**Six-axis motion platform, 500 kg**

**Who needs it and why**
- We test cockpits, seats and instruments at customers' sites, and replay recorded vehicle motion under them.
- Our technicians build, move and repair the equipment themselves. We need a six-legged electric Stewart platform that they can look after.

**Volume and cost**
- 40 a year.
- Parts and labour under €25,000 each, with under €10,000 of special tooling in all.

**Payload and motion**
- 500 kg, with its centre up to 300 mm above the mounting face.
- Each range alone, from mid-travel: surge and sway ±250 mm, heave ±150 mm, roll ±35°, pitch ±30°, yaw ±35°.
- 500 mm/s sideways, 400 mm/s in heave, 40°/s in roll and pitch, 60°/s in yaw; 4 m/s² in any straight direction.
- Motion replay through a full shift. A 25° tilt may be held without limit.
- The load must not sink when power fails.

**Size and mass**
- Within a 1.9 m circle, supply leads apart.
- Mounting face no higher than 1.2 m at mid-travel.
- Own mass under 340 kg, for our lifting gear.

**Fits with**
- Payload frames: M10 screws on a 100 mm grid, 400 x 400 mm.
- Concrete floor: M16 anchors.
- Supply: 230 V single phase, 32 A; 6 kW of installed drive power.
- Host computer: Ethernet.

**Safety and surroundings**
- Stop category 1 to IEC 60204-1. The site's own stop buttons and guard switch must act on it.
- Dry indoor halls, 5 to 35 °C.

**Service**
- A failed leg is exchanged on site, as a unit, with hand tools.

## Design

**What a leg must do**

The ranges and the payload's height set the legs. I keep some reserve outside the brief's ranges: a stop from 500 mm/s in 0.1 s still runs 25 mm. So I design for ±300 mm surge and sway, ±170 mm heave, 40° roll, 35° pitch and 43° yaw, each alone.

The lower pins stand 690 mm out and 100 mm to each side of their pair's middle. The upper ones are 310 out and 53 to each side, 895 mm higher. That gives legs of 1030 mm between pins, about 30° from upright. Full heave asks 151 mm of extension, full surge 173 and full roll 187; full roll the other way draws a leg in by 155. I set the stroke at 160 in and 190 out.

At rest, 500 kg plus some 75 kg of platform and rods puts 575 x 9.81 / 6 / 0.87 = 1.1 kN on each leg. Tilt is much worse: with the payload's centre 300 mm up, I estimate 5 kN in the worst leg at 40° and 3.3 kN at 30°. At 4 m/s² sideways a leg's share changes by about 1.6 kN, so its load can reverse. Play would then knock.

**Thrust from a 6 kW budget**

Six legs share 6 kW, so each gets a 1 kW servo motor: 3.18 N m at 3000 rpm, limited to 2.5 times that. A 10 mm screw lead would run slowly but give only 1.8 kN for good, too little to hold a tilt. With 5 mm the thrust is 3.18 x 2π x 0.9 / 0.005 = 3.6 kN lasting and 9 kN at peak. The price is speed: 5760 rpm for 480 mm/s. I therefore order a 25 mm ball screw with end deflectors made for 6000 rpm. At full speed the lasting thrust falls to 1000 x 0.9 / 0.48 = 1.9 kN.

The motor's 8 N m brake holds 8 x 2π / 0.005 = 10 kN, twice the worst estimated leg load.

A motor folded beside the barrel would shorten the leg, but adds a belt and a side load. The height limit leaves room for a motor in line, driving through a jaw coupling. It hangs under its housing, and six Ø12 rods lead the thrust round it to the lower fork. To save length, the piston has a long skirt that passes over the screw bearings. At full stroke its wear ring is still 100 mm behind the rod's bush, centre to centre.

Two angular-contact bearings, back to back with light preload, take thrust both ways, and the nut may have 0.02 mm of play at most. The rod has no key. The joints at its ends hold it against the screw's torque, and the controller corrects the small error from twist. Rubber buffers wait 20 mm past the inner switch and 16 mm past the outer one.

**Joints that swing far enough**

Ball joints are compact but run out of angle. I use cardan joints: a shaft in two taper roller bearings, and a Ø16 cross pin in needle bearings. At the top, a level shaft would meet the leg at 83°, and the fork touches its block near 60°. Tilting the upper blocks by 25° on wedge pads opens that to 105°.

The wedges also serve the cost aim. One block fits both ends of the leg, so the shop makes 480 of one part a year instead of two kinds. It is milled from 6061 without a casting pattern, and its two bearing seats are turned in one chucking.

**Base, platform and mass**

A steel base Ø1700 by 15 mm would weigh π/4 x 1.7² x 0.015 x 7850 = 267 kg, most of the allowance. In aluminium it is 92 kg. Plate comes 1500 mm wide, which doesn't cover it, so one segment is welded on along a line 630 mm from the middle. The nearest block ends about 85 mm short of that seam. The top plate, Ø850 by 20, carries the M10 grid and nine further rows of three holes.

**How the rest is made**

At 40 machines a year nothing pays for moulds or castings. Round leg parts are turned, the forks milled from C45, and the swivel shafts turned from 42CrMo4. The barrel is drawn aluminium tube, anodised. The box is 2 mm sheet, laser-cut and bent, which asks for constant thickness and flanges in an order that the brake can reach. Motors, screws, bearings, seals, drives and switchgear are bought.

**Electrics inside the ring of legs**

A separate cabinet would need eighteen leg cables across the customer's floor. The space between the legs is free, so a six-sided box stands there, its lid 300 mm above the floor. Each leg sends a motor, an encoder and a switch cable through a free loop into a duct on the base. Nothing runs to the top plate.

Every drive has its own 47 Ω braking resistor. In repeated full heave I estimate 710 W for the six. A fan moving 90 m³/h, or 0.025 m³/s, takes that away at 710 / (0.025 x 1.2 x 1005) = 24 K of warming. The resistors stand under a steel hood, so their hot air leaves through the rear panel and not over the drives.

A stop first ramps all motors down together. After 0.5 s the safety relay removes torque and brake supply. The panel's stop button lies inside the moving legs, so a socket on the rear panel takes the site's buttons, guard switch and reset.

**Assembly and service**

Joint blocks and legs are built on the bench. The electrics go onto the base and the box is closed, the front panel last of its walls and then the lid. The legs are bolted down and propped, and the top plate is lowered on. To change a leg, the platform is propped, four plugs are pulled, the switch lead is drawn out through the leg's housings, and six M8 screws are undone at each end. The blocks are levered off their spring dowels, and the machine is calibrated again afterwards.

The ball nut is greased with the platform level at heave -140 and switched off. With the breather out, a grease gun reaches the nipple through a window in the piston. A ring under each upper fork is ground to bring that window to the port: a fitting job on every leg, which I accept.

**Check against the brief**

- Payload 500 kg, centre at 300 mm: met on thrust by estimate, 5 of 9 kN. Strength and fatigue of the joints, cage rods and base weld aren't shown and must be worked out; to be tested under load.
- Ranges: met, each alone; full roll needs 187 of 190 mm out and 155 of 160 in, and brings an upper fork to 65°, against 62°.
- Speeds: met for stroke speed. Heave at 400 mm/s asks 361 mm/s of a leg, surge about 330 and roll, pitch and yaw about 200 each, against 480.
- 4 m/s²: to be tested. With motor and screw a leg moves the equivalent of 829 kg, so heave takes 829 x 4 x 0.9 + 1100 = 4.1 kN, against the 9 kN peak.
- 25° held: met by estimate, up to 30° at this payload height (3.3 of 3.6 kN); to be tested. More tilt may last only some seconds.
- Full-shift replay: resistor and motor heat to be tested, screw and bearing life to be worked out.
- Power failure: 10 kN of brake against 5 kN; to be tested. The brakes then close at speed, which is harsh. Their permitted energy, the payload's drop and the jolt must be worked out; if any is too much, the drives need buffered 24 V to ramp down first.
- Circle: met, 1.7 of 1.9 m. Face height: met, 1075 of 1200 mm.
- Mass: met by estimate, to be weighed. The parts come to about 302 kg, inside 340. Lifting eyes aren't in the model yet and must be added.
- Payload grid, M16 anchors and Ethernet: met, by 5 x 5 M10 holes 100 mm apart, six Ø18 holes and an RJ45 socket.
- Supply: 6 kW installed, met. I estimate 30 A at the peak of the fastest full heave, close to 32 A; to be tested. Acceleration comes on top and must be worked out; past 32 A, the controller must cap the drives' total power.
- Stop category 1 and site stops: provided; to be tested.
- Dry halls, 5 to 35 °C: missed, and cooling at 35 °C to be tested. The perforated lid, the vents in the sloping operator panel and the gap round its breaker keep out neither drips nor swarf, and 230 V lies beneath them. Before release all three need covers that shed both, still let the air in, clear the moving legs and leave the breaker within reach, and the cooling must be tested with them in place. The model still lacks these covers. The lid also has an open Ø45 hole in its middle, wide enough for fingers and dropped screws, so its cover must keep these out too.
- Leg exchange: needs hand tools only, but levering the blocks off their dowels is to be tested.
- Cost and tooling: not costed; due before release, against €25,000 and €10,000. The shared block, the bought drive parts and the lack of moulds and castings serve them.

The main weakness is geometric. Opposed strokes can reach a pose where the platform loses its stiffness, or drive a fork into its block, and no limit switch sees either. The controller therefore accepts only whole platform poses, keeps the upper forks at 62° or more from their swivels, and stops all six legs if one falls 2 mm behind.

design.py (build123d, millimetres) builds the pieces and their assembly, and ends with product, the parts list, where each made piece names the folder of its shop programs. Its other words: bodies: what moves as one, the first standing still; joins: how the copies of a body hold; joints: a tree, each at 0 in the pose drawn; loops: pins that close a linkage; couples: gears, screws, belts and cables; cables: drawn only; order: each copy with the way it comes from, and how far; show: about six seconds of the product at work; stands: false if it is held, hung or bolted down; mounted: what a wall, door or bench holds; carries: the load of its use; yearly: how many are made in a year; spec: the ratings, loads, sizes and flows of such a product; drives: what moves each axis; tools: tool points with their payload. Part 1 of 4:

FILE: design.py
"""Six-axis Stewart motion platform, 500 kg: six in-line servo cylinders between cardan joints, with the control box on the base."""
import math
from collections import namedtuple

from build123d import *


# Base and top plate
BASE_D, BASE_T = 1700, 15
EDGE_BREAK = 0.5  # on the base's rim and the mouths of open holes
SEAM_AT, SEAM_AZIMUTH = 630, 30  # plate comes 1500 wide, so one segment is welded on clear of all blocks
SEAM_SPREAD = math.degrees(math.acos(2 * SEAM_AT / BASE_D))
SEAM_BEVEL = 7  # on the segment's underside, filled by the weld
ANCHOR_D, ANCHOR_R, ANCHOR_SPREAD = 18, 750, 25
BLANKING_R = 790  # six spare M6 points, closed by screws
TOP_D, TOP_T, TOP_Z, TOP_EDGE = 850, 20, 1075, 1
GRID_PITCH, GRID_COUNT, GRID_TURN = 100, 5, 60
ROW_RADII, ROW_SPREAD = (295, 345, 395), 20
PAYLOAD_THREAD = 10

# Pin centres: out from the middle, to each side, above the floor
LOWER_PAIRS, UPPER_PAIRS = (210, 330, 90), (270, 30, 150)
LOWER_R, LOWER_S = 690, 100
UPPER_R, UPPER_S, UPPER_Z = 310, 53, 950
WEDGE_ANGLE = 25
STROKE_IN, STROKE_OUT = 160, 190  # to the limit switches; the rated poses need 155 and 187
SERVICE_HEAVE = -140  # the level pose in which the ball nuts are greased

# Joint block: z along the swivel from its inner face, y away from its foot
BLOCK_L, BLOCK_W, BLOCK_AXIS, BLOCK_CROWN, BLOCK_BEVEL = 88, 58, 40, 28, 6
FOOT_W, FOOT_T, FOOT_HOLE_X, FOOT_PITCH, FOOT_SPOT = 104, 20, 40, 30, 2
OVERHANG = 48  # from the block to the pin
DOWEL_D, DOWEL_L, DOWEL_WALL = 6, 20, 1.2  # ISO 8752 spring pin in a drilled hole
TAPER_BORE, TAPER_OD, TAPER_T, TAPER_CUP = 25, 47, 15, 11.5  # ISO 355 bearing 32005
SEAL_BORE, SEAL_OD, SEAL_T, SEAL_SEAT = 35, 50, 7, 8  # DIN 3760 seal
SHAFT_SHOULDER, SHAFT_ROOT, SPACER_L = -1, 2.5, 10  # the spacer bridges the root radius, backs the cone and runs in the seal
RIB_D, RIB_L, REAR_BORE = 40, 40, 49  # the cups stand back to back against the rib
FRONT_CUP_Z = SHAFT_SHOULDER + SPACER_L + TAPER_T
REAR_CUP_Z = FRONT_CUP_Z + RIB_L
LOCKNUT_Z = REAR_CUP_Z + TAPER_T  # the locknut is drawn up until the bearings have no play
COVER_T, COVER_PITCH, COVER_ROOM, COVER_SPIGOT = 5, (42, 40), 42, 3
HEAD_D, HEAD_W, HEAD_FLAT, HEAD_RUNOUT = 42, 29.7, 42, 3
NEEDLE_OD, NEEDLE_L, NEEDLE_GAP = 22, 14, 1.2  # two HK1614-RS, seals outward, greased through the gap between them
THRUST_D, THRUST_T = 30, 1.5  # ISO 6525 thrust washer
CUP_SEAT, NEEDLE_SEAT = TAPER_OD - 0.04, NEEDLE_OD - 0.03  # press fits
PIN_D, PIN_HEAD, PIN_HEAD_T, PIN_THREAD, PIN_TAIL, PIN_RELIEF = 16, 22, 7, 12, 31, 0.5
FORK_W, FORK_GAP, FORK_ROOT = 56, 33, 9.5
EAR_T = (FORK_W - FORK_GAP) / 2
PIN_L = EAR_T + FORK_GAP + 0.2  # the nut clamps one ear to the pin's shoulder, so the fork is not squeezed
PIN_MIDDLE, GREASE_D = PIN_L - FORK_GAP / 2, 2.5
NIPPLE_THREAD, NIPPLE_L, NIPPLE_FLATS, NIPPLE_H = 6, 5, 7, 3  # DIN 3405 A grease nipple
LOWER_FORK_B, LOWER_FORK_H, LOWER_FORK_BASE, FORK_PILOT, FORK_PITCH = 44, 40, 12, 20, (43, 28)
UPPER_FORK_B, UPPER_FORK_H, UPPER_FORK_BASE = 50, 70, 14
PAD_IN, PAD_OUT, PAD_W = 328, 418, 260
PAD_SCREWS = [(340, -118), (340, 0), (340, 118), (395, -118), (395, 118)]
PAD_DOWELS = [(345, -55), (345, 55)]

# Cylinder: z from the lower pin, y toward its block
CAGE_D, CAGE_T, CAGE_R, CAGE_ROD_D, CAGE_L = 150, 12, 66, 12, 153
STUD_IN, STUD_OUT = 16, 8  # M8 ends: into a housing, into a dome nut
CAGE_FLATS, TIE_FLATS, FLAT_L, FLAT_AT = 10, 7, 10, 11  # spanner flats, so far from the housing
CAGE_Z = LOWER_FORK_H + CAGE_T
MOTOR_Z = CAGE_Z + CAGE_L
MOTOR_W, MOTOR_L, MOTOR_FLANGE = 80, 148, 10
MOTOR_PILOT, MOTOR_PCD, MOTOR_SHAFT, MOTOR_SHAFT_L = 70, 90, 19, 35  # 80 mm servo flange
MOTOR_SEAMS, SEAM_W, NAMEPLATE_SIZE, NAMEPLATE_Z = (-24, -116), 0.8, (0.4, 32, 50), -68
POWER_SOCKET, ENCODER_SOCKET, SOCKET_Y = (-40, 23, 28), (-118, 12, 22), -46  # place on the motor, thread, width
POWER_PLUG_L, ENCODER_PLUG_L = 54, 34
ADAPTER_H, ADAPTER_BEVEL, ADAPTER_R = 37, 4, 51
HOUSING_D, HOUSING_H, HOUSING_PILOT = 126, 53, 5
HOUSING_Z = MOTOR_Z + ADAPTER_H
BARREL_D, BARREL_BORE, BARREL_L = 90, 80, 495
BARREL_SEAT, BARREL_SINK = 89, 27  # the barrel stands in a well round the bearings, which the piston's skirt enters
BARREL_Z = HOUSING_Z + HOUSING_H - BARREL_SINK
CAP_D, CAP_T, CAP_SPIGOT, CAP_NOSE = 124, 12, 10, 15
CAP_Z = BARREL_Z + BARREL_L
TIE_R, TIE_D, TIE_TURN = 53, 8, 30
TIE_L = STUD_IN + BARREL_L - BARREL_SINK + CAP_T + STUD_OUT
ROD_D, ROD_L, ROD_PLAY = 50, 434, 0.08  # the chrome brings the rod to 50 f7
SPIGOT_PLAY = 0.05

# Inside of the cylinder
COUPLING_D, HUB_L, SPIDER_T, COUPLING_ROOM = 40, 18, 14, 48
SCREW_D, LEAD, SCREW_L, JOURNAL_D, DRIVE_END_D, TIP_D = 25, 5, 448, 17, 14, 12
BEARING_OD, BEARING_T, BEARING_SEAT, BEARING_SHOULDER, SHOULDER_T = 40, 12, 39, 33, 7  # ISO 15 bearing 7203, a matched pair back to back
SCREW_Z = HOUSING_Z + BEARING_SEAT + 2 * BEARING_T
SCREW_TAIL = SCREW_Z - MOTOR_Z - MOTOR_SHAFT_L - SPIDER_T
BOSS_D, RETAINER_T, RETAINER_R, RETAINER_PILOT = 66, 7, 26, 3
RETAINER_GAP = 1  # over the housing: ISO 492 lets the pair be 0.5 narrow, and the retainer still bears on the outer rings alone
RETAINER_Z = SCREW_Z - RETAINER_PILOT
BUFFER_OD, BUFFER_ID, BUFFER_T = 78, 68, 10
NUT_D, NUT_L, NUT_FLANGE, NUT_FLANGE_T, NUT_FLATS, NUT_PCD = 40, 43, 62, 10, 48, 51  # DIN 69051 flange
NUT_ANGLES = (0, 45, 135, 180, 225, 315)
PISTON_D, PISTON_L, PISTON_RECESS, PISTON_SOCKET, PISTON_VENT_R = 79, 79, 50, 66, 30
SKIRT_BORE = BOSS_D + 2
WEAR_D, WEAR_AT, WEAR_W = 77, 2.5, 15  # at the skirt's end, 100 behind the bush at full stroke, and wider than the port that it passes
MAGNET_ID, MAGNET_AT, MAGNET_T, MAGNET_PLAY = 74, 51, 25, 0.1  # long enough to hold a switch open until the buffer is solid
ROD_BORE, ROD_THREAD, FORK_THREAD, FINE_PITCH, THREAD_RELIEF = 42, 48, 44, 1.5, 3
FORK_SPIGOT, FORK_COLLAR_D, FORK_COLLAR_L = 14, 44.5, 1
TIMING_OD, TIMING_T = 49.5, 2  # ground for each leg, 1.25 to 2.75, so that the tightened fork sets the piston's window to the port within 3 degrees
BUSH_OD, BUSH_L, BUSH_PRESS, WIPER_OD, WIPER_T = 55, 20, 0.03, 58, 5  # ISO 3547 wrapped bush
ROD_HOLE_D, ROD_HOLE_AT = 6, 24  # vents the rod into the barrel, and takes a DIN 1810 B pin spanner
GUIDE_D, GUIDE_T, TIP_ROOM = 41.5, 8, (20, 8)
WIRE_HOLE_D, WIRE_HOLE_ANGLE, VENT_D = 12, 252, 4  # the limit plug passes through the wire hole
COUPLING_Z = MOTOR_Z + MOTOR_SHAFT_L
SERVICE_ANGLE, KEY_HOLE_Z = 300, COUPLING_Z + SPIDER_T + HUB_L / 2 - HOUSING_Z  # the key reaches the hub's set screw through this hole
WINDOW_D, WINDOW_AT = 10, PISTON_RECESS - NUT_FLANGE_T / 2  # in the piston's skirt, over the ball nut's nipple
PORT_THREAD, PORT_PITCH, BREATHER_L = 10, 1, 4.5  # in the service pose, with the breather out, a grease gun reaches the nipple
CLOCK_D, CLOCK_AT, CLOCK_SUNK = 5.2, 8, 0.5  # a screw's tip in this hole keeps the port midway between two tie rods
SWITCH_L, SWITCH_EYE, SWITCH_TURN, SWITCH_PLUG_L = 28, 13, -13.5, 26
SWITCH_REACH = 2.5  # a switch is open over the magnet and so far past its ends, 30 in all; it is set by sliding it on its tie rod

# Control box
SHEET, BEND_R, BEND_K = 2, 2, 0.38
BOX_LONG, BOX_SHORT = 305, 360  # walls, from the middle
EAVE_Z, KNEE_Z, LID_Z = 125, 200, 298
SLOPE_ANGLE, WING_ANGLE, PANEL_GAP = 45, 60, 0.6
LID_LONG = BOX_LONG - (LID_Z - KNEE_Z) / math.tan(math.radians(SLOPE_ANGLE))
LEDGE_W, KNOB_X, KNOB_IN = 28, 165, 14
TAB_L, TAB_SCREW_X, TAB_SCREW_Z = 30, 226, 80
WALL_FOOT, WALL_FOOT_W, WALL_SCREW_IN, WALL_SCREW_PITCH = 28, 240, 17, 200
LID_HOLE, MESH_D, MESH_STEP, MESH_COLUMN = 45, 2.5, 6, 12  # the lid's holes: along a column, and from column to column
MESH_LONG, MESH_SHORT, MESH_CLEAR = 165, 240, 7  # how far their fields reach from the middle, and keep from other holes
FAN_W, FAN_T, FAN_FLANGE, FAN_HUB, FAN_PITCH, FAN_Z, GUARD_WIRE = 120, 38, 5, 54, 105, 130, 1.6
GRILLE_D, GRILLE_T, GRILLE_HOLE, GRILLE_PITCH = 65, 1, 2, 3
SHROUD_W, SHROUD_R, SHROUD_BORE, SHROUD_T = 126, 8, 110, 8  # sets the fan back, so that the air gets round its hub to the grille
CORNER_VENT_D, CORNER_VENT_AT, CORNER_VENT_COUNT, VENT_PITCH = 5, (143, 24), (4, 7), 9
SLOPE_MID, SLOPE_SCREW_X = 70, 130
LABEL_SIZE, LABEL_T, LABEL_PITCH = (120, 80), 1, (110, 70)
LEGEND_SIZE, LEGEND_ROWS = (48, 14), (126, 62)
BUTTON_HOLE = 22.3  # IEC 60947-5-1
START_AT, STOP_AT, INLET_AT, DATA_AT, BREAKER_AT = (28, 98), (90, 98), (28, 32), (90, 32), (-62, SLOPE_MID)
INLET_D, DATA_D, MAINS_PLUG_L, DATA_PLUG_L = 28, 20, 50, 42
INLET_FLANGE, INLET_PITCH, FLANGE_T = 42, 32, 3
DUST_CAP_D, DUST_CAP_H, TETHER_L = 24, 12, 34
REMOTE_D, REMOTE_AT, REMOTE_PLUG_L = 16, (-195, 145), 34  # IEC 61076-2-101 M12 socket for the site's stop buttons, guard switch and reset
SOCKET_H, SOCKET_BACK, BUTTON_BACK = 12, SHEET - 22, SHEET - 47
BREAKER_W, BREAKER_NOSE, BREAKER_DEPTH, BREAKER_PLAY = 72, 45, 44, 1  # DIN 43880, four modules; its shoulder stays clear of the panel
BREAKER_RAIL_L, BREAKER_RAIL_PITCH = 73, 50
BRACKET_W, BRACKET_B, BRACKET_FOOT, BRACKET_PITCH = 82, 35, 20, (106, 19)
DUCT_W, DUCT_H, DUCT_L, DUCT_FOOT, DUCT_PITCH = 66, 62, 200, 18, (86, 160)
GROMMET_HOLE, GROMMET_Z = 40, 46
LEG_CABLES = {"motor": (8, 6), "encoder": (6, 16), "limits": (4, 24)}  # diameter, and lane beside the middle of the duct
GRIP_T, GRIP_IN, GRIP_SQUEEZE, GRIP_NOTCH = 10, 4, 0.6, 0.85  # the notches are narrower than their cables

# Inside of the box
DECK_LONG, DECK_SHORT, DECK_T, DECK_LIFT, DECK_POST = 268, 285, 6, 10, (274, 84)
DECK_Z = BASE_T + DECK_LIFT + DECK_T
DRIVE_SIZE, DRIVE_R, DRIVE_S, DRIVE_PITCH, LUG_T = (150, 55, 150), 175, 42, 164, 2
RAIL_W, RAIL_H, RAIL_LIP, RAIL_HOOK = 35, 7.5, 1, 2.5  # EN 60715
RAIL_R, RAIL_L, RAIL_PITCH = 205, 280, 262
RAIL_UNITS = {"Power supply": (-103, 40, 113), "Control fuse": (-76, 8, 64), "Contactor": (-47, 45, 85), "Safety relay": (-11, 22.5, 100), "Fault relay": (11, 17.5, 80),
              "Mains terminals": (49, 54, 48), "24 V terminals": (93, 32, 48), "Fan socket": (116, 12, 48)}  # place along the rail, width, height
FAN_PLUG_SIZE, FAN_PLUG_IN, FAN_PLUGS = (15, 10, 32), 8, [(12, 0), (-12, 0)]
BRACKET_DEPTH = BREAKER_PLAY + BREAKER_DEPTH + RAIL_H
FILTER_R, FILTER_SIZE, FILTER_PITCH = 190, (100, 58, 45), 116
EARTH_R, EARTH_SIZE, EARTH_PITCH = 248, (80, 12, 12), 96
EARTH_STUD, REAR_STUD, LID_STUD = (286, 60), (194, 120), (-15, 120)
LUG_L, LUG_AXIS, CONTACT_WASHER_T, LUG_WASHER_T = 20, 3.5, 0.6, 0.5
CLIP_D, CLIP_W, CLIP_REACH = 4, 10, 11
BOARD_R, BOARD_SIZE, BOARD_T, BOARD_PITCH, BOARD_LIFT = 30, (160, 100), 1.6, (150, 90), 10
BOARD_PORTS = {"supply": (-64, -42, BOARD_T), "safety": (-72, -24, BOARD_T), "host": (22, -50, 8), "bus": (56, -50, 8)}
JACK_PEG_D, JACK_PEG_PITCH, JACK_PEG_IN = 3.25, 11.43, 10.64  # RJ45 jacks

# Resistor bay: a steel hood against the rear panel; x runs out from the middle, z up from the mounting plate
BAY_IN, BAY_OUT, BAY_W, BAY_H = 188, BOX_LONG - SHEET - 1, 324, 152
BAY_FOOT, BAY_PITCH, BAY_INLET = 17, (342, 70), 116
OUTLET_D, OUTLET_PITCH, OUTLET_COUNT, OUTLET_Z = 7, 10, (29, 14), 41
RESISTOR_SIZE, RESISTOR_PITCH, RESISTOR_EAR, RESISTOR_R = (80, 270, 15), (60, 284), 14, 250
RESISTOR_LIFT, RESISTOR_POST = 10, 20
RESISTOR_LEVELS = [RESISTOR_LIFT + k * (LUG_T + LUG_WASHER_T + RESISTOR_POST) for k in range(6)]
CUT_OUT_LEADS, EARTH_LEAD, LEAD_HOLE, LEAD_BORE = (22, 16), 4, 10, 5  # leads lie so far out from the resistors' middle

# Fasteners
PITCH = {3: 0.5, 4: 0.7, 5: 0.8, 6: 1, 8: 1.25, 10: 1.5, 12: 1.75}
CLEARANCE = {3: 3.2, 4: 4.5, 5: 5.5, 6: 6.6, 8: 9}
COUNTERBORE = {6: (11, 6.5), 8: (14, 9)}
CAP_HEAD = {3: (5.5, 2.5), 4: (7, 3), 5: (8.5, 4), 6: (10, 5), 8: (13, 6)}
BUTTON_HEAD = {3: (5.7, 2), 4: (7.6, 2.5), 5: (9.5, 3), 6: (10.5, 4)}
CLINCH = {4: (5.4, 7.9), 5: (6.4, 8.7)}
SINK = 2.24  # ISO 10642 head, in diameters
STUD_HOLE = 8.4
TAP_DEPTH = {"cover": 10, "foot": 16, "fork": 13, "motor": 17, "stud": 18, "housing": 14, "retainer": 14, "nut": 12, "nipple": 7, "key hole": 12}
ADAPTER_GRIP = 13  # under the heads of the housing screws

UP = (Align.CENTER, Align.CENTER, Align.MIN)
DOWN = (Align.CENTER, Align.CENTER, Align.MAX)
HERE, FLIP = Location(), Rot(180, 0, 0)


def sin(angle):
    return math.sin(math.radians(angle))


def cos(angle):
    return math.cos(math.radians(angle))


def tan(angle):
    return math.tan(math.radians(angle))


def polar(azimuth, r, side=0):
    return r * cos(azimuth) - side * sin(azimuth), r * sin(azimuth) + side * cos(azimuth)


def ring(r, count, first=0):
    return [polar(first + 360 * k / count, r) for k in range(count)]


def corners(pitch, centre=(0, 0)):
    return [(centre[0] + i * pitch[0] / 2, centre[1] + k * pitch[1] / 2) for i, k in ((-1, -1), (1, -1), (1, 1), (-1, 1))]


def at(points, z=0, turn=HERE, on=HERE):
    return [on * Pos(x, y, z) * turn for x, y in points]


def lift(z):
    return Pos(0, 0, z)


def on_side(azimuth, d, z):
    """A place on a round of this diameter, looking out."""
    return Rot(0, 0, azimuth) * Pos(d / 2, 0, z) * Rot(0, 90, 0)


def point(place, *xyz):
    return (place * Pos(*xyz)).position


def heading(place, *xyz):
    return point(place, *xyz) - place.position


def contour(start, *steps, bore=False):
    """A turned line as (radius, z). Each step is (diameter, z of its end[, chamfer]); every outer corner is chamfered."""
    way, line = -1 if bore else 1, []
    for k, (d, end, *edge) in enumerate(steps):
        for z, along, other in ((start, 1, k - 1), (end, -1, k + 1)):
            drop = way * (d - steps[other][0]) / 2 if 0 <= other < len(steps) else d
            c = min(edge[0] if edge else 0.5, drop)
            for corner in [(d / 2 - way * c, z), (d / 2, z + along * c)][::along] if c > 0 else [(d / 2, z)]:
                if not line or math.dist(corner, line[-1]) > 1e-6:
                    line.append(corner)
        start = end
    return line


def half_section(outside, inside=None):
    with BuildSketch(Plane.XZ) as half:
        Polygon(*outside, *(inside or [(0, outside[0][1]), (0, outside[-1][1])])[::-1], align=None)
    return half.sketch


def drilled(d, depth):
    Cylinder(d / 2, depth, align=DOWN, mode=Mode.SUBTRACT)


def core_size(d):
    return round(d - PITCH[d] + 0.01, 1)


def core_depth(d, depth):
    return depth + 2.5 * PITCH[d]


def tapped(d, depth):
    drilled(d, depth)
    drilled(core_size(d), core_depth(d, depth))


def counterbored(d, depth, sunk=None):
    drilled(CLEARANCE[d], depth)
    drilled(COUNTERBORE[d][0], sunk or COUNTERBORE[d][1])


def countersunk(d, depth):
    drilled(CLEARANCE[d], depth)
    Cone(0, SINK * d / 2, SINK * d / 2, align=DOWN, mode=Mode.SUBTRACT)


def dowelled():
    drilled(DOWEL_D, DOWEL_L / 2 + 2)


def hexagon(flats, z=0):
    with BuildSketch(Plane.XY.offset(z)) as shape:
        RegularPolygon(flats / 2, 6, major_radius=False)
    return shape.sketch


# Hole patterns
FOOT_SCREWS = [(x, BLOCK_L / 2 + k * FOOT_PITCH) for x in (-FOOT_HOLE_X, FOOT_HOLE_X) for k in (-1, 0, 1)]
FOOT_DOWELS = [(k * FOOT_HOLE_X, (BLOCK_L - k * FOOT_PITCH) / 2) for k in (-1, 1)]
ANCHORS = [polar(a + k * ANCHOR_SPREAD, ANCHOR_R) for a in UPPER_PAIRS for k in (-1, 1)]
BLANKINGS = ring(BLANKING_R, 6)
GRID = [GRID_PITCH * (k - GRID_COUNT // 2) for k in range(GRID_COUNT)]
PAYLOAD_HOLES = [polar(GRID_TURN, u, v) for u in GRID for v in GRID] + [polar(a + k * ROW_SPREAD, r) for a in LOWER_PAIRS for k in (-1, 0, 1) for r in ROW_RADII]
TOP_SCREWS = [polar(a, *spot) for a in UPPER_PAIRS for spot in PAD_SCREWS]
TOP_DOWELS = [polar(a, *spot) for a in UPPER_PAIRS for spot in PAD_DOWELS]
CAGE_RODS, TIE_RODS = ring(CAGE_R, 6), ring(TIE_R, 6, TIE_TURN)
MOTOR_SCREWS, HOUSING_SCREWS, RETAINER_SCREWS = ring(MOTOR_PCD / 2, 4, 45), ring(ADAPTER_R, 4), ring(RETAINER_R, 4, 45)
NUT_SCREWS, PISTON_VENTS = [polar(a, NUT_PCD / 2) for a in NUT_ANGLES], ring(PISTON_VENT_R, 2, 105)
WIRE_HOLE = polar(WIRE_HOLE_ANGLE, TIE_R)
KEY_HOLE, CLOCK_SCREW = (on_side(SERVICE_ANGLE, HOUSING_D, z) for z in (KEY_HOLE_Z, BARREL_Z + CLOCK_AT - HOUSING_Z))
PISTON_WINDOW, NUT_NIPPLE = on_side(90, PISTON_D, WINDOW_AT), on_side(90, NUT_FLATS, -NUT_FLANGE_T / 2)
ROD_HOLE, PIN_OUTLET, PIN_NIPPLE = on_side(0, ROD_D, ROD_HOLE_AT), on_side(0, PIN_D, PIN_MIDDLE), lift(-PIN_HEAD_T) * FLIP


def on_foot(points, height=0, block=HERE):
    """Places on a block's sole, or so far above it, looking away from what it stands on."""
    return [block * Pos(x, height - BLOCK_AXIS, z) * Rot(-90, 0, 0) for x, z in points]


# Skeleton
def upper_block(side):
    axis = Vector(cos(WEDGE_ANGLE), 0, sin(WEDGE_ANGLE))
    return Plane(Vector(UPPER_R, side * UPPER_S, UPPER_Z) + axis * OVERHANG, x_dir=(0, -1, 0), z_dir=axis).location


SIDES = [(azimuth, side) for azimuth in LOWER_PAIRS for side in (-1, 1)]
LOWER_BLOCKS = [Rot(0, 0, a) * Plane((LOWER_R + OVERHANG, k * LOWER_S, BASE_T + BLOCK_AXIS), x_dir=(0, 1, 0), z_dir=(1, 0, 0)).location for a, k in SIDES]
BLOCKS = LOWER_BLOCKS + [Rot(0, 0, a + 60 * k) * upper_block(-k) for a, k in SIDES]
PIN_CENTRES = [point(block, 0, 0, -OVERHANG) for block in BLOCKS]
LEG_L = (PIN_CENTRES[6] - PIN_CENTRES[0]).length
LEG_AXES = [(PIN_CENTRES[i + 6] - PIN_CENTRES[i]) / LEG_L for i in range(6)]
SWIVEL_AXES = [heading(block, 0, 0, 1) for block in BLOCKS]
PIN_AXES = [SWIVEL_AXES[j].cross(LEG_AXES[j % 6]).normalized() for j in range(12)]
SWIVELS = [Plane(BLOCKS[j].position, x_dir=PIN_AXES[j], z_dir=SWIVEL_AXES[j]).location for j in range(12)]
PINS = [Plane(PIN_CENTRES[j], x_dir=SWIVEL_AXES[j], z_dir=PIN_AXES[j] * SIDES[j % 6][1] * (-1 if j < 6 else 1)).location for j in range(12)]
FORKS = [Plane(PIN_CENTRES[j], x_dir=heading(PINS[j], 0, 0, -1), z_dir=LEG_AXES[j % 6] * (-1 if j < 6 else 1)).location for j in range(12)]
LEGS = [Plane(PIN_CENTRES[i], x_dir=PIN_AXES[i], z_dir=LEG_AXES[i]).location for i in range(6)]
RODS = [Plane(PIN_CENTRES[i], x_dir=PIN_AXES[i + 6], z_dir=LEG_AXES[i]).location for i in range(6)]
ROD_Z = LEG_L - UPPER_FORK_H - TIMING_T - ROD_L
PISTON_Z = ROD_Z - PISTON_SOCKET
PAD = Pos(PAD_IN, 0, TOP_Z - TOP_T)
PAD_BLOCKS = [PAD.inverse() * upper_block(side) for side in (-1, 1)]


def heaved(i, heave):
    """A leg's stroke, and the angle between its two pins, with the platform level and so far up."""
    leg = PIN_CENTRES[i + 6] - PIN_CENTRES[i] + Vector(0, 0, heave)
    return leg.length - LEG_L, SWIVEL_AXES[i].cross(leg).get_signed_angle(SWIVEL_AXES[i + 6].cross(leg), leg)


PORT_Z = round(PISTON_Z + WINDOW_AT + heaved(0, SERVICE_HEAVE)[0])
GREASE_PORT, CLOCK_HOLE = (on_side(SERVICE_ANGLE, BARREL_D, z) for z in (PORT_Z - BARREL_Z, CLOCK_AT))


def pad_depth(x):
    sole = point(PAD_BLOCKS[0], 0, -BLOCK_AXIS, 0)
    return (sole.X - x) * tan(WEDGE_ANGLE) - sole.Z


def on_segment(spot):
    return polar(-SEAM_AZIMUTH, *spot)[0] > SEAM_AT


# Base and platform
def base_outline(mode):
    with BuildSketch() as outline:
        Circle(BASE_D / 2)
        with Locations(Rot(0, 0, SEAM_AZIMUTH) * Pos(SEAM_AT, 0)):
            Rectangle(BASE_D, BASE_D, align=(Align.MIN, Align.CENTER), mode=mode)
        with Locations(*ANCHORS):
            Circle(ANCHOR_D / 2, mode=Mode.SUBTRACT)
    return outline.sketch


def rim(plate):
    return plate.edges().filter_by(GeomType.CIRCLE).group_by(SortBy.RADIUS)[-1]


def mouths(plate):
    return [edge for wire in plate.faces().sort_by(Axis.Z)[-1].inner_wires() for edge in wire.edges()]


def make_base_plate():
    with BuildPart() as plate:
        extrude(base_outline(Mode.SUBTRACT), BASE_T)
        chamfer([*rim(plate), *mouths(plate)], EDGE_BREAK)
        with Locations(*at(BLANKINGS, BASE_T)):
            drilled(6, BASE_T)
        with Locations(*[p for block in LOWER_BLOCKS for p in on_foot(FOOT_SCREWS, 0, block)]):
            drilled(8, BASE_T)
        with Locations(*[p for block in LOWER_BLOCKS for p in on_foot(FOOT_DOWELS, 0, block)]):
            drilled(DOWEL_D, BASE_T)
        with Locations(*at(WALL_SCREWS + DUCT_SCREWS + DECK_POSTS, BASE_T)):
            drilled(5, BASE_T)
        with Locations(BASE_LUG):
            drilled(4, BASE_T)
    return plate.part


def make_base_segment():
    with BuildPart() as segment:
        extrude(base_outline(Mode.INTERSECT), BASE_T)
        chamfer([*rim(segment), *mouths(segment)], EDGE_BREAK)
        with BuildSketch(Plane.XZ.rotated((0, 0, SEAM_AZIMUTH))):
            Polygon((SEAM_AT, 0), (SEAM_AT + SEAM_BEVEL, 0), (SEAM_AT, SEAM_BEVEL), align=None)
        extrude(amount=BASE_D / 2, both=True, mode=Mode.SUBTRACT)
        with Locations(*at(BLANKINGS, BASE_T)):
            drilled(6, BASE_T)
    return segment.part


def make_top_plate():
    with BuildPart() as plate:
        Cylinder(TOP_D / 2, TOP_T, align=DOWN)
        chamfer(rim(plate), TOP_EDGE)
        with Locations(*PAYLOAD_HOLES):
            drilled(PAYLOAD_THREAD, TOP_T)
        with Locations(*TOP_SCREWS):
            counterbored(8, TOP_T)
        with Locations(*TOP_DOWELS):
            drilled(DOWEL_D, TOP_T)
        chamfer(mouths(plate), EDGE_BREAK)
    return plate.part


def make_wedge_pad():
    length = PAD_OUT - PAD_IN
    with BuildPart() as pad:
        with BuildSketch(Plane.XZ):
            Polygon((0, 0), (0, -pad_depth(0)), (length, -pad_depth(length)), (length, 0), align=None)
        extrude(amount=PAD_W / 2, both=True)
        for r, side in PAD_SCREWS:  # at the thin end the threads run through
            with Locations((r - PAD_IN, side)):
                tapped(8, TAP_DEPTH["foot"] * (1 if r < PAD_IN + length / 2 else 2))
        with Locations(*[(r - PAD_IN, side) for r, side in PAD_DOWELS]):
            dowelled()
        for block in PAD_BLOCKS:
            for spot in FOOT_SCREWS:
                with Locations(*on_foot([spot], 0, block)):
                    tapped(8, TAP_DEPTH["foot"] * (1 if spot[1] <= BLOCK_L / 2 else 2))
            with Locations(*on_foot(FOOT_DOWELS, 0, block)):
                dowelled()
    return pad.part


# Cardan joint
def block_face(below):
    with BuildSketch() as face:
        with Locations((0, BLOCK_CROWN)):
            Rectangle(BLOCK_W, BLOCK_CROWN + below, align=(Align.CENTER, Align.MAX))
        chamfer(face.vertices().group_by(Axis.Y)[-1], BLOCK_BEVEL)
    return face.sketch


BLOCK_BORE = contour(0, (SEAL_OD, SEAL_SEAT), (CUP_SEAT, FRONT_CUP_Z), (RIB_D, REAR_CUP_Z, 0), (CUP_SEAT, LOCKNUT_Z), (REAR_BORE, BLOCK_L), bore=True)


def make_joint_block():
    with BuildPart() as block:
        extrude(block_face(BLOCK_AXIS), BLOCK_L)
        with Locations((0, -BLOCK_AXIS, 0)):
            Box(FOOT_W, FOOT_T, BLOCK_L, align=(Align.CENTER, Align.MIN, Align.MIN))
        revolve(half_section(BLOCK_BORE), Axis.Z, mode=Mode.SUBTRACT)
        with Locations(*on_foot(FOOT_SCREWS, FOOT_T)):
            counterbored(8, FOOT_T, FOOT_SPOT)
        with Locations(*on_foot(FOOT_DOWELS, FOOT_T)):
            drilled(DOWEL_D, FOOT_T)
        with Locations(*at(corners(COVER_PITCH), BLOCK_L)):
            tapped(4, TAP_DEPTH["cover"])
    return block.part


def make_block_cover():
    with BuildPart() as cover:
        extrude(block_face(BLOCK_AXIS - 2), COVER_T)
        Cylinder((REAR_BORE - 2 * SPIGOT_PLAY) / 2, COVER_SPIGOT, align=DOWN)
        chamfer(cover.edges().sort_by(Axis.Z)[0], 0.5)
        drilled(COVER_ROOM, COVER_SPIGOT)
        with Locations(*at(corners(COVER_PITCH), COVER_T)):
            drilled(CLEARANCE[4], COVER_T)
    return cover.part


SHAFT_END = BLOCK_L - 1
SHAFT_LINE = [(HEAD_D / 2, -OVERHANG)] + contour(-OVERHANG, (HEAD_D, SHAFT_SHOULDER), (TAPER_BORE, SHAFT_END, 1))[2:]


def head_reliefs():
    with BuildSketch(Plane.XZ) as reliefs:
        with Locations(*[(k * (HEAD_W + HEAD_D) / 2, HEAD_FLAT - OVERHANG) for k in (-1, 1)]):
            RectangleRounded(HEAD_D, 2 * HEAD_D, HEAD_RUNOUT, align=(Align.CENTER, Align.MAX))
    return reliefs.sketch


def make_swivel_shaft():
    with BuildPart() as shaft:
        with BuildSketch(Plane.XZ) as half:
            with BuildLine():
                nose = (0, -OVERHANG - HEAD_D / 2)
                Polyline(*SHAFT_LINE, (0, SHAFT_END), nose)
                RadiusArc(nose, SHAFT_LINE[0], -HEAD_D / 2)
            make_face()
            fillet(half.vertices().sort_by_distance((TAPER_BORE / 2, SHAFT_SHOULDER))[0], SHAFT_ROOT)
        revolve(axis=Axis.Z)
        extrude(head_reliefs(), HEAD_D, both=True, mode=Mode.SUBTRACT)
        with Locations(Pos(HEAD_W / 2, 0, -OVERHANG) * Rot(0, 90, 0)):
            drilled(NEEDLE_SEAT, HEAD_W)
            Cone(NEEDLE_SEAT / 2, NEEDLE_SEAT / 2 + 0.5, 0.5, align=DOWN, mode=Mode.SUBTRACT)
    return shaft.part


SPACER_BORE = TAPER_BORE + 0.05
SPACER_LINES = (contour(0, (SEAL_BORE, SPACER_L)),
                contour(0, (SPACER_BORE, SPACER_L, SHAFT_ROOT), bore=True)[:2] + contour(0, (SPACER_BORE, SPACER_L), bore=True)[2:])


def make_bearing_spacer():
    with BuildPart() as spacer:
        revolve(half_section(*SPACER_LINES), Axis.Z)
    return spacer.part


PIN_LINE = contour(0, (PIN_D - 0.01, PIN_L), (PIN_THREAD - 0.03, PIN_L + PIN_TAIL, 1.25))
PIN_NECK = (PIN_LINE[-2][0], PIN_L + PIN_RELIEF)
PIN_WAY_L = PIN_HEAD_T + PIN_MIDDLE + GREASE_D


def make_cross_pin():
    with BuildPart() as pin:
        extrude(hexagon(PIN_HEAD), -PIN_HEAD_T)
        with BuildSketch(Plane.XZ):
            Polygon(*PIN_LINE, (0, PIN_L + PIN_TAIL), (0, 0), align=None)
            with Locations(PIN_NECK):  # round relief at the shoulder, against cracks in the quench
                Circle(PIN_RELIEF, mode=Mode.SUBTRACT)
        revolve(axis=Axis.Z)
        with Locations(PIN_NIPPLE):  # grease way to the needle bearings
            drilled(NIPPLE_THREAD, TAP_DEPTH["nipple"])
            drilled(core_size(NIPPLE_THREAD), PIN_WAY_L)
        with Locations(PIN_OUTLET):
            drilled(GREASE_D, PIN_D / 2)
    return pin.part


def fork_side(breadth, height):
    """An ear, seen along the pin; the pin lies at that height above the fork's seat."""
    with BuildSketch(Plane.YZ) as side:
        Rectangle(breadth, height, align=(Align.CENTER, Align.MIN))
        with Locations((0, height)):
            Circle(breadth / 2)
    return side.sketch


def fork_slot(base):
    with BuildSketch(Plane.XZ) as slot:
        with Locations((0, base)):
            RectangleRounded(FORK_GAP, 2 * UPPER_FORK_H, FORK_ROOT, align=(Align.CENTER, Align.MIN))
    return slot.sketch


def make_lower_fork():
    with BuildPart() as fork:
        extrude(fork_side(LOWER_FORK_B, LOWER_FORK_H), FORK_W / 2, both=True)
        extrude(fork_slot(LOWER_FORK_BASE), LOWER_FORK_B, both=True, mode=Mode.SUBTRACT)
        Cylinder((FORK_PILOT - SPIGOT_PLAY) / 2, 4, align=DOWN)
        chamfer(fork.edges().sort_by(Axis.Z)[0], 0.5)
        with Locations(Pos(FORK_W / 2, 0, LOWER_FORK_H) * Rot(0, 90, 0)):
            drilled(PIN_D, FORK_W / 2)
            drilled(PIN_THREAD, FORK_W)
        with Locations(*at(corners(FORK_PITCH), 0, FLIP)):
            tapped(6, TAP_DEPTH["fork"])
    return fork.part


FORK_NECK = FORK_COLLAR_L + THREAD_RELIEF
FORK_SPIGOT_LINE = contour(-FORK_SPIGOT, (FORK_THREAD, -FORK_NECK, 1.1), (FORK_THREAD - 2.2, -FORK_COLLAR_L), (FORK_COLLAR_D, 0, 0))


def make_upper_fork():
    with BuildPart() as fork:
        extrude(fork_side(UPPER_FORK_B, UPPER_FORK_H), FORK_W / 2, both=True)
        extrude(fork_slot(UPPER_FORK_BASE), UPPER_FORK_B, both=True, mode=Mode.SUBTRACT)
        revolve(half_section(FORK_SPIGOT_LINE), Axis.Z)
        with Locations(lift(-FORK_SPIGOT) * FLIP):  # room for the screw's tip
            drilled(*TIP_ROOM)
        with Locations(Pos(FORK_W / 2, 0, UPPER_FORK_H) * Rot(0, 90, 0)):
            drilled(PIN_D, FORK_W / 2)
            drilled(PIN_THREAD, FORK_W)
    return fork.part


# Cylinder
CAGE_PLATE_LINES = contour(0, (CAGE_D, CAGE_T, 0.8)), contour(0, (FORK_PILOT, CAGE_T), bore=True)


def make_cage_plate():
    with BuildPart() as plate:
        revolve(half_section(*CAGE_PLATE_LINES), Axis.Z)
        with Locations(*at(CAGE_RODS, CAGE_T)):
            drilled(STUD_HOLE, CAGE_T)
        with Locations(*at(corners(FORK_PITCH), CAGE_T)):
            counterbored(6, CAGE_T)
    return plate.part


CAGE_ROD_LINE = contour(-CAGE_T - STUD_OUT, (8, -2.5, 0.9), (6.2, 0), (CAGE_ROD_D, CAGE_L, 0.3), (6.2, CAGE_L + 2.5), (8, CAGE_L + STUD_IN, 0.9))


def spanner_flats(flats, z):
    with Locations((0, 0, z)), GridLocations(2 * flats, 0, 2, 1):
        Box(flats, flats, FLAT_L, mode=Mode.SUBTRACT)


def make_cage_rod():
    with BuildPart() as rod:
        revolve(half_section(CAGE_ROD_LINE), Axis.Z)
        spanner_flats(CAGE_FLATS, CAGE_L - FLAT_AT)
    return rod.part


ADAPTER_LINES = (contour(0, (CAGE_D, ADAPTER_H, 0.8))[:2] + contour(0, (CAGE_D, ADAPTER_H, ADAPTER_BEVEL))[2:],
                 contour(0, (MOTOR_PILOT, ADAPTER_H, 0.8), bore=True))


def make_motor_housing():
    with BuildPart() as housing:
        revolve(half_section(*ADAPTER_LINES), Axis.Z)
        with Locations(*at(CAGE_RODS, 0, FLIP)):
            tapped(8, TAP_DEPTH["stud"])
        with Locations(*at(MOTOR_SCREWS, 0, FLIP)):
            tapped(6, TAP_DEPTH["motor"])
        with Locations(*at(HOUSING_SCREWS, 0, FLIP)):
            counterbored(6, ADAPTER_H, ADAPTER_H - ADAPTER_GRIP)
        with Locations(*at([WIRE_HOLE], 0, FLIP)):
            drilled(WIRE_HOLE_D, ADAPTER_H)
    return housing.part


HOUSING_TOP, WELL_FLOOR = RETAINER_Z - RETAINER_GAP - HOUSING_Z, BARREL_Z - HOUSING_Z
HOUSING_LINES = (contour(-HOUSING_PILOT, (MOTOR_PILOT - SPIGOT_PLAY, 0), (HOUSING_D, HOUSING_H, 1), (BOSS_D, HOUSING_TOP)),
                 contour(-HOUSING_PILOT, (COUPLING_ROOM, BEARING_SEAT - SHOULDER_T), (BEARING_SHOULDER, BEARING_SEAT), (BEARING_OD, HOUSING_TOP), bore=True))
WELL_LINES = ([(BARREL_SEAT / 2, WELL_FLOOR)] + contour(WELL_FLOOR, (BARREL_SEAT, HOUSING_H), bore=True)[2:], contour(WELL_FLOOR, (BOSS_D, HOUSING_H, 0)))


def make_bearing_housing():
    with BuildPart() as housing:
        revolve(half_section(*HOUSING_LINES), Axis.Z)
        revolve(half_section(*WELL_LINES), Axis.Z, mode=Mode.SUBTRACT)
        with Locations(*at(TIE_RODS, HOUSING_H)):
            tapped(8, TAP_DEPTH["stud"])
        with Locations(*at(RETAINER_SCREWS, HOUSING_TOP)):
            tapped(5, TAP_DEPTH["retainer"])
        with Locations(*at(HOUSING_SCREWS, 0, FLIP)):
            tapped(6, TAP_DEPTH["housing"])
        with Locations(*at([WIRE_HOLE], HOUSING_H)):
            drilled(WIRE_HOLE_D, HOUSING_H)
        with Locations(KEY_HOLE):
            drilled(6, TAP_DEPTH["key hole"])
            drilled(core_size(6), HOUSING_D / 2)
        with Locations(CLOCK_SCREW):
            CounterSinkHole(5 / 2, SINK * 5 / 2 + CLOCK_SUNK, (HOUSING_D - BARREL_BORE) / 2, 90)
    return housing.part


RETAINER_LINES = contour(0, (BOSS_D, RETAINER_T)), contour(0, (BEARING_OD + 0.4, RETAINER_PILOT), (BEARING_SHOULDER, RETAINER_T), bore=True)


def make_bearing_retainer():
    with BuildPart() as retainer:
        revolve(half_section(*RETAINER_LINES), Axis.Z)
        with Locations(*at(RETAINER_SCREWS, RETAINER_T)):
            countersunk(5, RETAINER_T)
    return retainer.part


def make_buffer():
    with BuildPart() as buffer:
        with BuildSketch():
            Circle(BUFFER_OD / 2)
            Circle(BUFFER_ID / 2, mode=Mode.SUBTRACT)
        extrude(amount=BUFFER_T)
    return buffer.part


BARREL_LINES = contour(0, (BARREL_SEAT - SPIGOT_PLAY, BARREL_SINK + 0.5), (BARREL_D, BARREL_L)), contour(0, (BARREL_BORE, BARREL_L, 1), bore=True)


def make_barrel():
    with BuildPart() as barrel:
        revolve(half_section(*BARREL_LINES), Axis.Z)
        with Locations(GREASE_PORT):
            drilled(PORT_THREAD, BARREL_D / 2)
        with Locations(CLOCK_HOLE):
            drilled(CLOCK_D, BARREL_D / 2)
    return barrel.part


TIE_ROD_LINE = contour(0, (TIE_D, TIE_L, 0.9))


def make_tie_rod():
    with BuildPart() as rod:
        revolve(half_section(TIE_ROD_LINE), Axis.Z)
        spanner_flats(TIE_FLATS, STUD_IN + FLAT_AT)
    return rod.part


CAP_LINES = (contour(-CAP_NOSE, (BOSS_D, -CAP_SPIGOT), (BARREL_BORE - SPIGOT_PLAY, 0, 0.8), (CAP_D, CAP_T, 1)),
             contour(-CAP_NOSE, (BUSH_OD - BUSH_PRESS, BUSH_L - CAP_NOSE), (ROD_D + 1, CAP_T - WIPER_T), (WIPER_OD, CAP_T), bore=True))


def make_front_cap():
    with BuildPart() as cap:
        revolve(half_section(*CAP_LINES), Axis.Z)
        with Locations(*at(TIE_RODS, CAP_T)):
            drilled(CLEARANCE[8], CAP_T)
    return cap.part


SWITCHES = [Pos(0, -TIE_R, PISTON_Z + MAGNET_AT + z) * Rot(0, 0, SWITCH_TURN) for z in (-STROKE_IN - SWITCH_REACH, MAGNET_T + STROKE_OUT + SWITCH_REACH)]
PISTON_LINES = (contour(0, (PISTON_D, WEAR_AT, 0.3), (WEAR_D, WEAR_AT + WEAR_W), (PISTON_D, MAGNET_AT, 0.3),
                        (MAGNET_ID - MAGNET_PLAY, MAGNET_AT + MAGNET_T + MAGNET_PLAY), (PISTON_D, PISTON_L, 0.3)),
                contour(0, (SKIRT_BORE, PISTON_RECESS), (NUT_D, PISTON_SOCKET), (ROD_THREAD + 0.4, PISTON_SOCKET + THREAD_RELIEF), (ROD_THREAD, PISTON_L, 0), bore=True))


def make_piston():
    with BuildPart() as piston:
        revolve(half_section(*PISTON_LINES), Axis.Z)
        with Locations(*at(NUT_SCREWS, PISTON_RECESS, FLIP)):
            tapped(6, TAP_DEPTH["nut"])
        with Locations(*at(PISTON_VENTS, PISTON_L)):
            drilled(VENT_D, PISTON_L)
        with Locations(PISTON_WINDOW):
            drilled(WINDOW_D, PISTON_D / 2)
    return piston.part


ROD_TAIL = PISTON_L - PISTON_SOCKET
ROD_LINES = (contour(0, (ROD_THREAD, ROD_TAIL - 1, 1.1), (ROD_THREAD - 2.2, ROD_TAIL + 2), (ROD_D - ROD_PLAY, ROD_L, 1)),
             contour(0, (ROD_BORE, ROD_L - FORK_SPIGOT - 4), (FORK_THREAD + 0.4, ROD_L - FORK_SPIGOT), (FORK_THREAD, ROD_L, 0), bore=True))


def make_push_rod():
    with BuildPart() as rod:
        revolve(half_section(*ROD_LINES), Axis.Z)
        with Locations(ROD_HOLE):
            drilled(ROD_HOLE_D, ROD_D / 2)
    return rod.part


TIMING_LINES = contour(0, (TIMING_OD, TIMING_T, 0)), contour(0, (FORK_COLLAR_D + 0.2, TIMING_T, 0), bore=True)


def make_timing_ring():
    with BuildPart() as spacer:
        revolve(half_section(*TIMING_LINES), Axis.Z)
    return spacer.part


GUIDE_LINES = contour(0, (GUIDE_D, GUIDE_T, 1)), contour(0, (TIP_D + 0.1, GUIDE_T), bore=True)


def make_tip_guide():
    with BuildPart() as guide:
        revolve(half_section(*GUIDE_LINES), Axis.Z)
    return guide.part


# Sheet metal. A flange is drawn in its own frame: x along its bend, y away from it, the sheet from z = 0 up.
Flange = namedtuple("Flange", "outline holes place flat root angle")


def allowance(angle):
    return math.radians(abs(angle)) * (BEND_R + BEND_K * SHEET)


def setback(angle):
    return (BEND_R + SHEET) * tan(angle / 2)


def mirrored(*rows):
    """An outline from rows of (half width, y)."""
    return [*rows, *[(-x, y) for x, y in rows[::-1]]]


def holes(d, points):
    return [(d, x, y) for x, y in points]


def first_flange(outline, bores=()):
    return Flange(outline, bores, HERE, HERE, None, 0)


def next_flange(parent, middle, turn, angle, outline, bores=()):
    """A flange on the edge of parent that has this middle; turn is the way it leaves, from +y; a positive angle folds up."""
    edge, pivot = Pos(*middle) * Rot(0, 0, turn), SHEET + BEND_R if angle > 0 else -BEND_R
    root = parent.place * edge * lift(pivot)
    return Flange(outline, bores, root * Rot(angle, 0, 0) * lift(-pivot), parent.flat * edge * Pos(0, allowance(angle)), root, angle)


def flange_sketch(flange):
    with BuildSketch(Plane(flange.place)) as face:
        Polygon(*flange.outline, align=None)
        for size in {d for d, x, y in flange.holes}:
            with Locations(*[(x, y) for d, x, y in flange.holes if d == size]):
                Circle(size / 2, mode=Mode.SUBTRACT)
    return face.sketch


def bend_sketch(flange):
    with BuildSketch(Plane(flange.root * Rot(90, 0, 0))) as strip:
        with Locations((0, -math.copysign(BEND_R + SHEET / 2, flange.angle))):
            Rectangle(2 * flange.outline[0][0], SHEET)
    return strip.sketch


def fold(flanges):
    for flange in flanges:
        if flange.angle:
            revolve(bend_sketch(flange), Axis(flange.root.position, heading(flange.root, flange.angle, 0, 0)), abs(flange.angle))
        extrude(flange_sketch(flange), SHEET, dir=heading(flange.place, 0, 0, 1))


def wing_radius(z):
    return BOX_SHORT - (z - EAVE_Z) / tan(WING_ANGLE)


def half_side(own, neighbour):
    """Half the length of a hexagon's side, from its own and its neighbours' distances to the middle."""
    return (neighbour - own * cos(60)) / sin(60)

def long_panel(wall_holes, slope_holes):
    eave, knee, top = (half_side(a, wing_radius(z)) - PANEL_GAP for a, z in ((BOX_LONG, EAVE_Z), (BOX_LONG, KNEE_Z), (LID_LONG, LID_Z)))
    height, run = KNEE_Z - BASE_T - setback(SLOPE_ANGLE), (LID_Z - KNEE_Z) / sin(SLOPE_ANGLE) - 2 * setback(SLOPE_ANGLE)
    fixing = holes(6, [(k * TAB_SCREW_X, TAB_SCREW_Z - BASE_T) for k in (-1, 1)])
    wall = first_flange(mirrored((eave, 0), (eave, EAVE_Z - BASE_T), (knee, height)), fixing + wall_holes)
    slope = next_flange(wall, (0, height), 0, -SLOPE_ANGLE, mirrored((knee, 0), (top, run)), slope_holes)
    nuts = holes(CLINCH[5][0], [(k * KNOB_X, KNOB_IN - setback(SLOPE_ANGLE)) for k in (-1, 1)])
    return wall, slope, next_flange(slope, (0, run), 0, SLOPE_ANGLE - 90, mirrored((top, 0), (top, LEDGE_W)), nuts)


def corner_vents():
    (x, y), (columns, rows) = CORNER_VENT_AT, CORNER_VENT_COUNT
    return holes(CORNER_VENT_D, [(side * (x + i * VENT_PITCH), y + k * VENT_PITCH) for side in (-1, 1) for i in range(columns) for k in range(rows)])


def end_wall():
    half, low, high = half_side(BOX_SHORT, BOX_LONG - SHEET) - setback(60), setback(90), EAVE_Z - BASE_T - PANEL_GAP
    wall = first_flange(mirrored((half, low), (half, high)), [(GROMMET_HOLE, 0, GROMMET_Z - BASE_T)])
    foot = next_flange(wall, (0, low), 180, -90, mirrored((WALL_FOOT_W / 2, 0), (WALL_FOOT_W / 2, WALL_FOOT - low)),
                       holes(6, [(k * WALL_SCREW_PITCH / 2, WALL_SCREW_IN - low) for k in (-1, 1)]))
    middle, along = (low + high) / 2, half_side(BOX_LONG - SHEET, BOX_SHORT) - setback(60) - TAB_SCREW_X
    tabs = [next_flange(wall, (k * half, middle), -90 * k, -60, mirrored((high - middle, 0), (high - middle, TAB_L)),
                        [(CLINCH[5][0], k * (middle + BASE_T - TAB_SCREW_Z), along)]) for k in (-1, 1)]
    return wall, foot, *tabs


def lid_mesh():
    """Three mitred fields of fine holes, each with its columns square to a long edge of the lid."""
    count = MESH_SHORT // MESH_COLUMN
    grid = [(r, k * MESH_COLUMN) for k in range(-count, count + 1) for r in range(MESH_LONG, 0, -MESH_STEP)]
    field = [(r, side) for r, side in grid if abs(side) < min((r - MESH_STEP) * tan(60), half_side(r, MESH_SHORT))]
    spots = [polar(a, *spot) for a in UPPER_PAIRS for spot in field]
    return [spot for spot in spots if all(math.dist(spot, centre) > d / 2 + MESH_CLEAR for d, *centre in LID[0].holes)]


def perforate(d, spots):
    with Locations(*spots):
        Cylinder(d / 2, 4 * SHEET, mode=Mode.SUBTRACT)


def lid():
    back = BEND_R * tan(WING_ANGLE / 2)
    reach = wing_radius(LID_Z) - back
    half = half_side(reach, LID_LONG)
    outline, bores = [polar(a, reach, k * half) for a, k in SIDES], [(LID_HOLE, 0, 0), (4, *LID_STUD)] + holes(6.5, KNOBS)
    top = first_flange(outline, bores)
    wing = mirrored((half, 0), *[(half_side(wing_radius(z), BOX_LONG), (LID_Z - z) / sin(WING_ANGLE) - back) for z in (KNEE_Z, EAVE_Z)])
    return top, *[next_flange(top, polar(a, reach), a - 90, -WING_ANGLE, wing) for a in LOWER_PAIRS]


def hat(width, height, foot, length, pitch, d, crown_holes=()):
    """A hat section along y; the underside of its crown lies on z = 0."""
    back = setback(90)
    flanges = [first_flange(mirrored((width / 2 - back, -length / 2), (width / 2 - back, length / 2)), crown_holes)]
    for k in (-1, 1):
        leg = next_flange(flanges[0], (k * (width / 2 - back), 0), -90 * k, -90, mirrored((length / 2, 0), (length / 2, height - 2 * back)))
        bores = holes(d, [(i * pitch[1] / 2, (pitch[0] - width) / 2 - BEND_R) for i in (-1, 1)])
        flanges += [leg, next_flange(leg, (0, height - 2 * back), 0, 90, mirrored((length / 2, 0), (length / 2, foot - BEND_R)), bores)]
    return flanges


def hood():
    """A hat section with the fan's wall at its inner end; the leads leave through its two sides."""
    flanges, back = hat(BAY_W, BAY_H, BAY_FOOT, HOOD_L, BAY_PITCH, 6), setback(90)
    for k in (1, 3):
        spots = [((HOOD_PLACE * flanges[k].place).inverse() * way).position for way in LEAD_WAYS]
        flanges[k] = flanges[k]._replace(holes=holes(LEAD_HOLE, [(spot.X, spot.Y) for spot in spots if abs(spot.Z) < SHEET]))
    fan = (0, BAY_H / 2 - back)
    outline = mirrored((BAY_W / 2 - back, 0), (BAY_W / 2, back), (BAY_W / 2, BAY_H - back - PANEL_GAP))
    return flanges + [next_flange(flanges[0], (0, HOOD_L / 2), 0, -90, outline, [(BAY_INLET, *fan)] + holes(CLEARANCE[4], corners((FAN_PITCH, FAN_PITCH), fan)))]


def bay_outlet():
    columns, rows = OUTLET_COUNT
    return holes(OUTLET_D, [((i - columns // 2) * OUTLET_PITCH, OUTLET_Z - BASE_T + k * OUTLET_PITCH) for i in range(columns) for k in range(rows)])


FAN_AT = (0, FAN_Z - BASE_T)
FAN_CORNERS, FAN_SCREWS = corners((FAN_PITCH, FAN_PITCH)), corners((FAN_PITCH, FAN_PITCH), FAN_AT)
GRILLE_ROWS = range(-GRILLE_D // GRILLE_PITCH, GRILLE_D // GRILLE_PITCH)
GRILLE_GRID = [((i + k % 2 / 2) * GRILLE_PITCH, k * GRILLE_PITCH * sin(60)) for k in GRILLE_ROWS for i in GRILLE_ROWS]
GRILLE_HOLES = [spot for spot in GRILLE_GRID if math.hypot(*spot) < GRILLE_D / 2]
SLOPE_SCREWS = [(k * SLOPE_SCREW_X, SLOPE_MID) for k in (-1, 1)]
LABEL_RIVETS = corners(LABEL_PITCH, (0, SLOPE_MID))
BRACKET_SCREWS, INLET_SCREWS = corners(BRACKET_PITCH, BREAKER_AT), corners((INLET_PITCH, INLET_PITCH), INLET_AT)
LEGENDS = [(x, row) for row, named in zip(LEGEND_ROWS, ((BREAKER_AT, START_AT, STOP_AT), (INLET_AT, DATA_AT))) for x, y in named]
KNOBS = [polar(a, LID_LONG - KNOB_IN, k * KNOB_X) for a in UPPER_PAIRS for k in (-1, 1)]
FRONT_PANEL = long_panel([(GRILLE_D, *FAN_AT)] + holes(CLEARANCE[4], FAN_SCREWS), holes(CLEARANCE[4], SLOPE_SCREWS) + holes(3.2, LABEL_RIVETS))
REAR_PANEL = long_panel(bay_outlet() + [(4, *REAR_STUD), (REMOTE_D + 0.3, *REMOTE_AT)], [])
OPERATOR_PANEL = long_panel([], holes(CLEARANCE[4], SLOPE_SCREWS + BRACKET_SCREWS) + holes(BUTTON_HOLE, [START_AT, STOP_AT])
                            + [(INLET_D + 0.3, *INLET_AT), (DATA_D + 0.3, *DATA_AT)] + holes(3.5, INLET_SCREWS) + corner_vents())
BREAKER_WINDOW = (BREAKER_W + 1, BREAKER_NOSE + 1)
END_WALL, LID = end_wall(), lid()
DUCT = hat(DUCT_W, DUCT_H, DUCT_FOOT, DUCT_L, DUCT_PITCH, 6)
BRACKET = hat(BRACKET_W, BRACKET_DEPTH + SHEET, BRACKET_FOOT, BRACKET_B, BRACKET_PITCH, CLINCH[4][0], holes(CLEARANCE[4], [(k * BREAKER_RAIL_PITCH / 2, 0) for k in (-1, 1)]))
WALL_SCREWS = [polar(a, BOX_SHORT - WALL_SCREW_IN, k * WALL_SCREW_PITCH / 2) for a, k in SIDES]
DUCT_R = BOX_SHORT + 0.5 + DUCT_L / 2
DUCT_SCREWS = [polar(a, DUCT_R + along, side) for a in LOWER_PAIRS for side, along in corners(DUCT_PITCH)]
DECK_POSTS = [polar(a, DECK_POST[0], k * DECK_POST[1]) for a, k in SIDES]
FRONT, REAR, OPERATOR = UPPER_PAIRS
BASE_LUG = Rot(0, 0, OPERATOR) * Pos(*EARTH_STUD, BASE_T) * Rot(0, 0, 180)
BAY = Rot(0, 0, REAR) * lift(DECK_Z)
RESISTOR_POSTS = corners(RESISTOR_PITCH, (RESISTOR_R, 0))
LEAD_LEVELS = [z + RESISTOR_SIZE[2] / 2 for z in RESISTOR_LEVELS]
STACK_TOP = RESISTOR_LEVELS[-1] + LUG_T + LUG_WASHER_T
LEAD_SPOTS = [(0, -1, z) for z in LEAD_LEVELS] + [(CUT_OUT_LEADS[0], 1, z) for z in LEAD_LEVELS[::5]] + [(EARTH_LEAD, 1, STACK_TOP + LUG_AXIS)]
LEAD_WAYS = [BAY * Pos(RESISTOR_R + x, side * (BAY_W / 2 - SHEET), z) * Rot(-90 * side, 0, 0) for x, side, z in LEAD_SPOTS]
HOOD_L = BAY_OUT - BAY_IN - setback(90)
HOOD_PLACE = BAY * Pos(BAY_OUT - HOOD_L / 2, 0, BAY_H - SHEET) * Rot(0, 0, 90)
HOOD = hood()


def make_front_panel():
    with BuildPart() as panel:
        fold(FRONT_PANEL)
    return panel.part


def fan_plate():
    with BuildSketch() as outline:
        RectangleRounded(SHROUD_W, SHROUD_W, SHROUD_R)
        with Locations(*FAN_CORNERS):
            Circle(CLEARANCE[4] / 2, mode=Mode.SUBTRACT)
    return outline.sketch


def make_fan_grille():
    with BuildPart() as grille:
        extrude(fan_plate(), GRILLE_T)
        perforate(GRILLE_HOLE, GRILLE_HOLES)
    return grille.part


def shroud_outline():
    with BuildSketch() as outline:
        RectangleRounded(SHROUD_W, SHROUD_W, SHROUD_R)
        Circle(SHROUD_BORE / 2, mode=Mode.SUBTRACT)
    return outline.sketch


def make_fan_shroud():
    with BuildPart() as shroud:
        extrude(shroud_outline(), SHROUD_T)
        with Locations(*at(FAN_CORNERS, SHROUD_T)):
            drilled(CLEARANCE[4], SHROUD_T)
    return shroud.part


def make_rear_panel():
    with BuildPart() as panel:
        fold(REAR_PANEL)
    return panel.part


def make_operator_panel():
    with BuildPart() as panel:
        fold(OPERATOR_PANEL)
        with Locations(OPERATOR_PANEL[1].place * Pos(*BREAKER_AT)):
            Box(*BREAKER_WINDOW, 4 * SHEET, mode=Mode.SUBTRACT)
    return panel.part


def make_end_wall():
    with BuildPart() as wall:
        fold(END_WALL)
    return wall.part


def make_lid():
    with BuildPart() as cover:
        fold(LID)
        perforate(MESH_D, lid_mesh())
    return cover.part


def make_cable_duct():
    with BuildPart() as duct:
        fold(DUCT)
    return duct.part


def grip_outline():
    with BuildSketch() as outline:
        with Locations((0, -BEND_R)):
            RectangleRounded(DUCT_W - 2 * SHEET, DUCT_H - SHEET + GRIP_SQUEEZE + BEND_R, BEND_R, align=(Align.CENTER, Align.MIN))
        split(bisect_by=Plane.ZX)
        for d, lane in LEG_CABLES.values():
            with GridLocations(2 * lane, 0, 2, 1):
                SlotOverall(2 * d + 1, GRIP_NOTCH * d, 90, mode=Mode.SUBTRACT)
    return outline.sketch
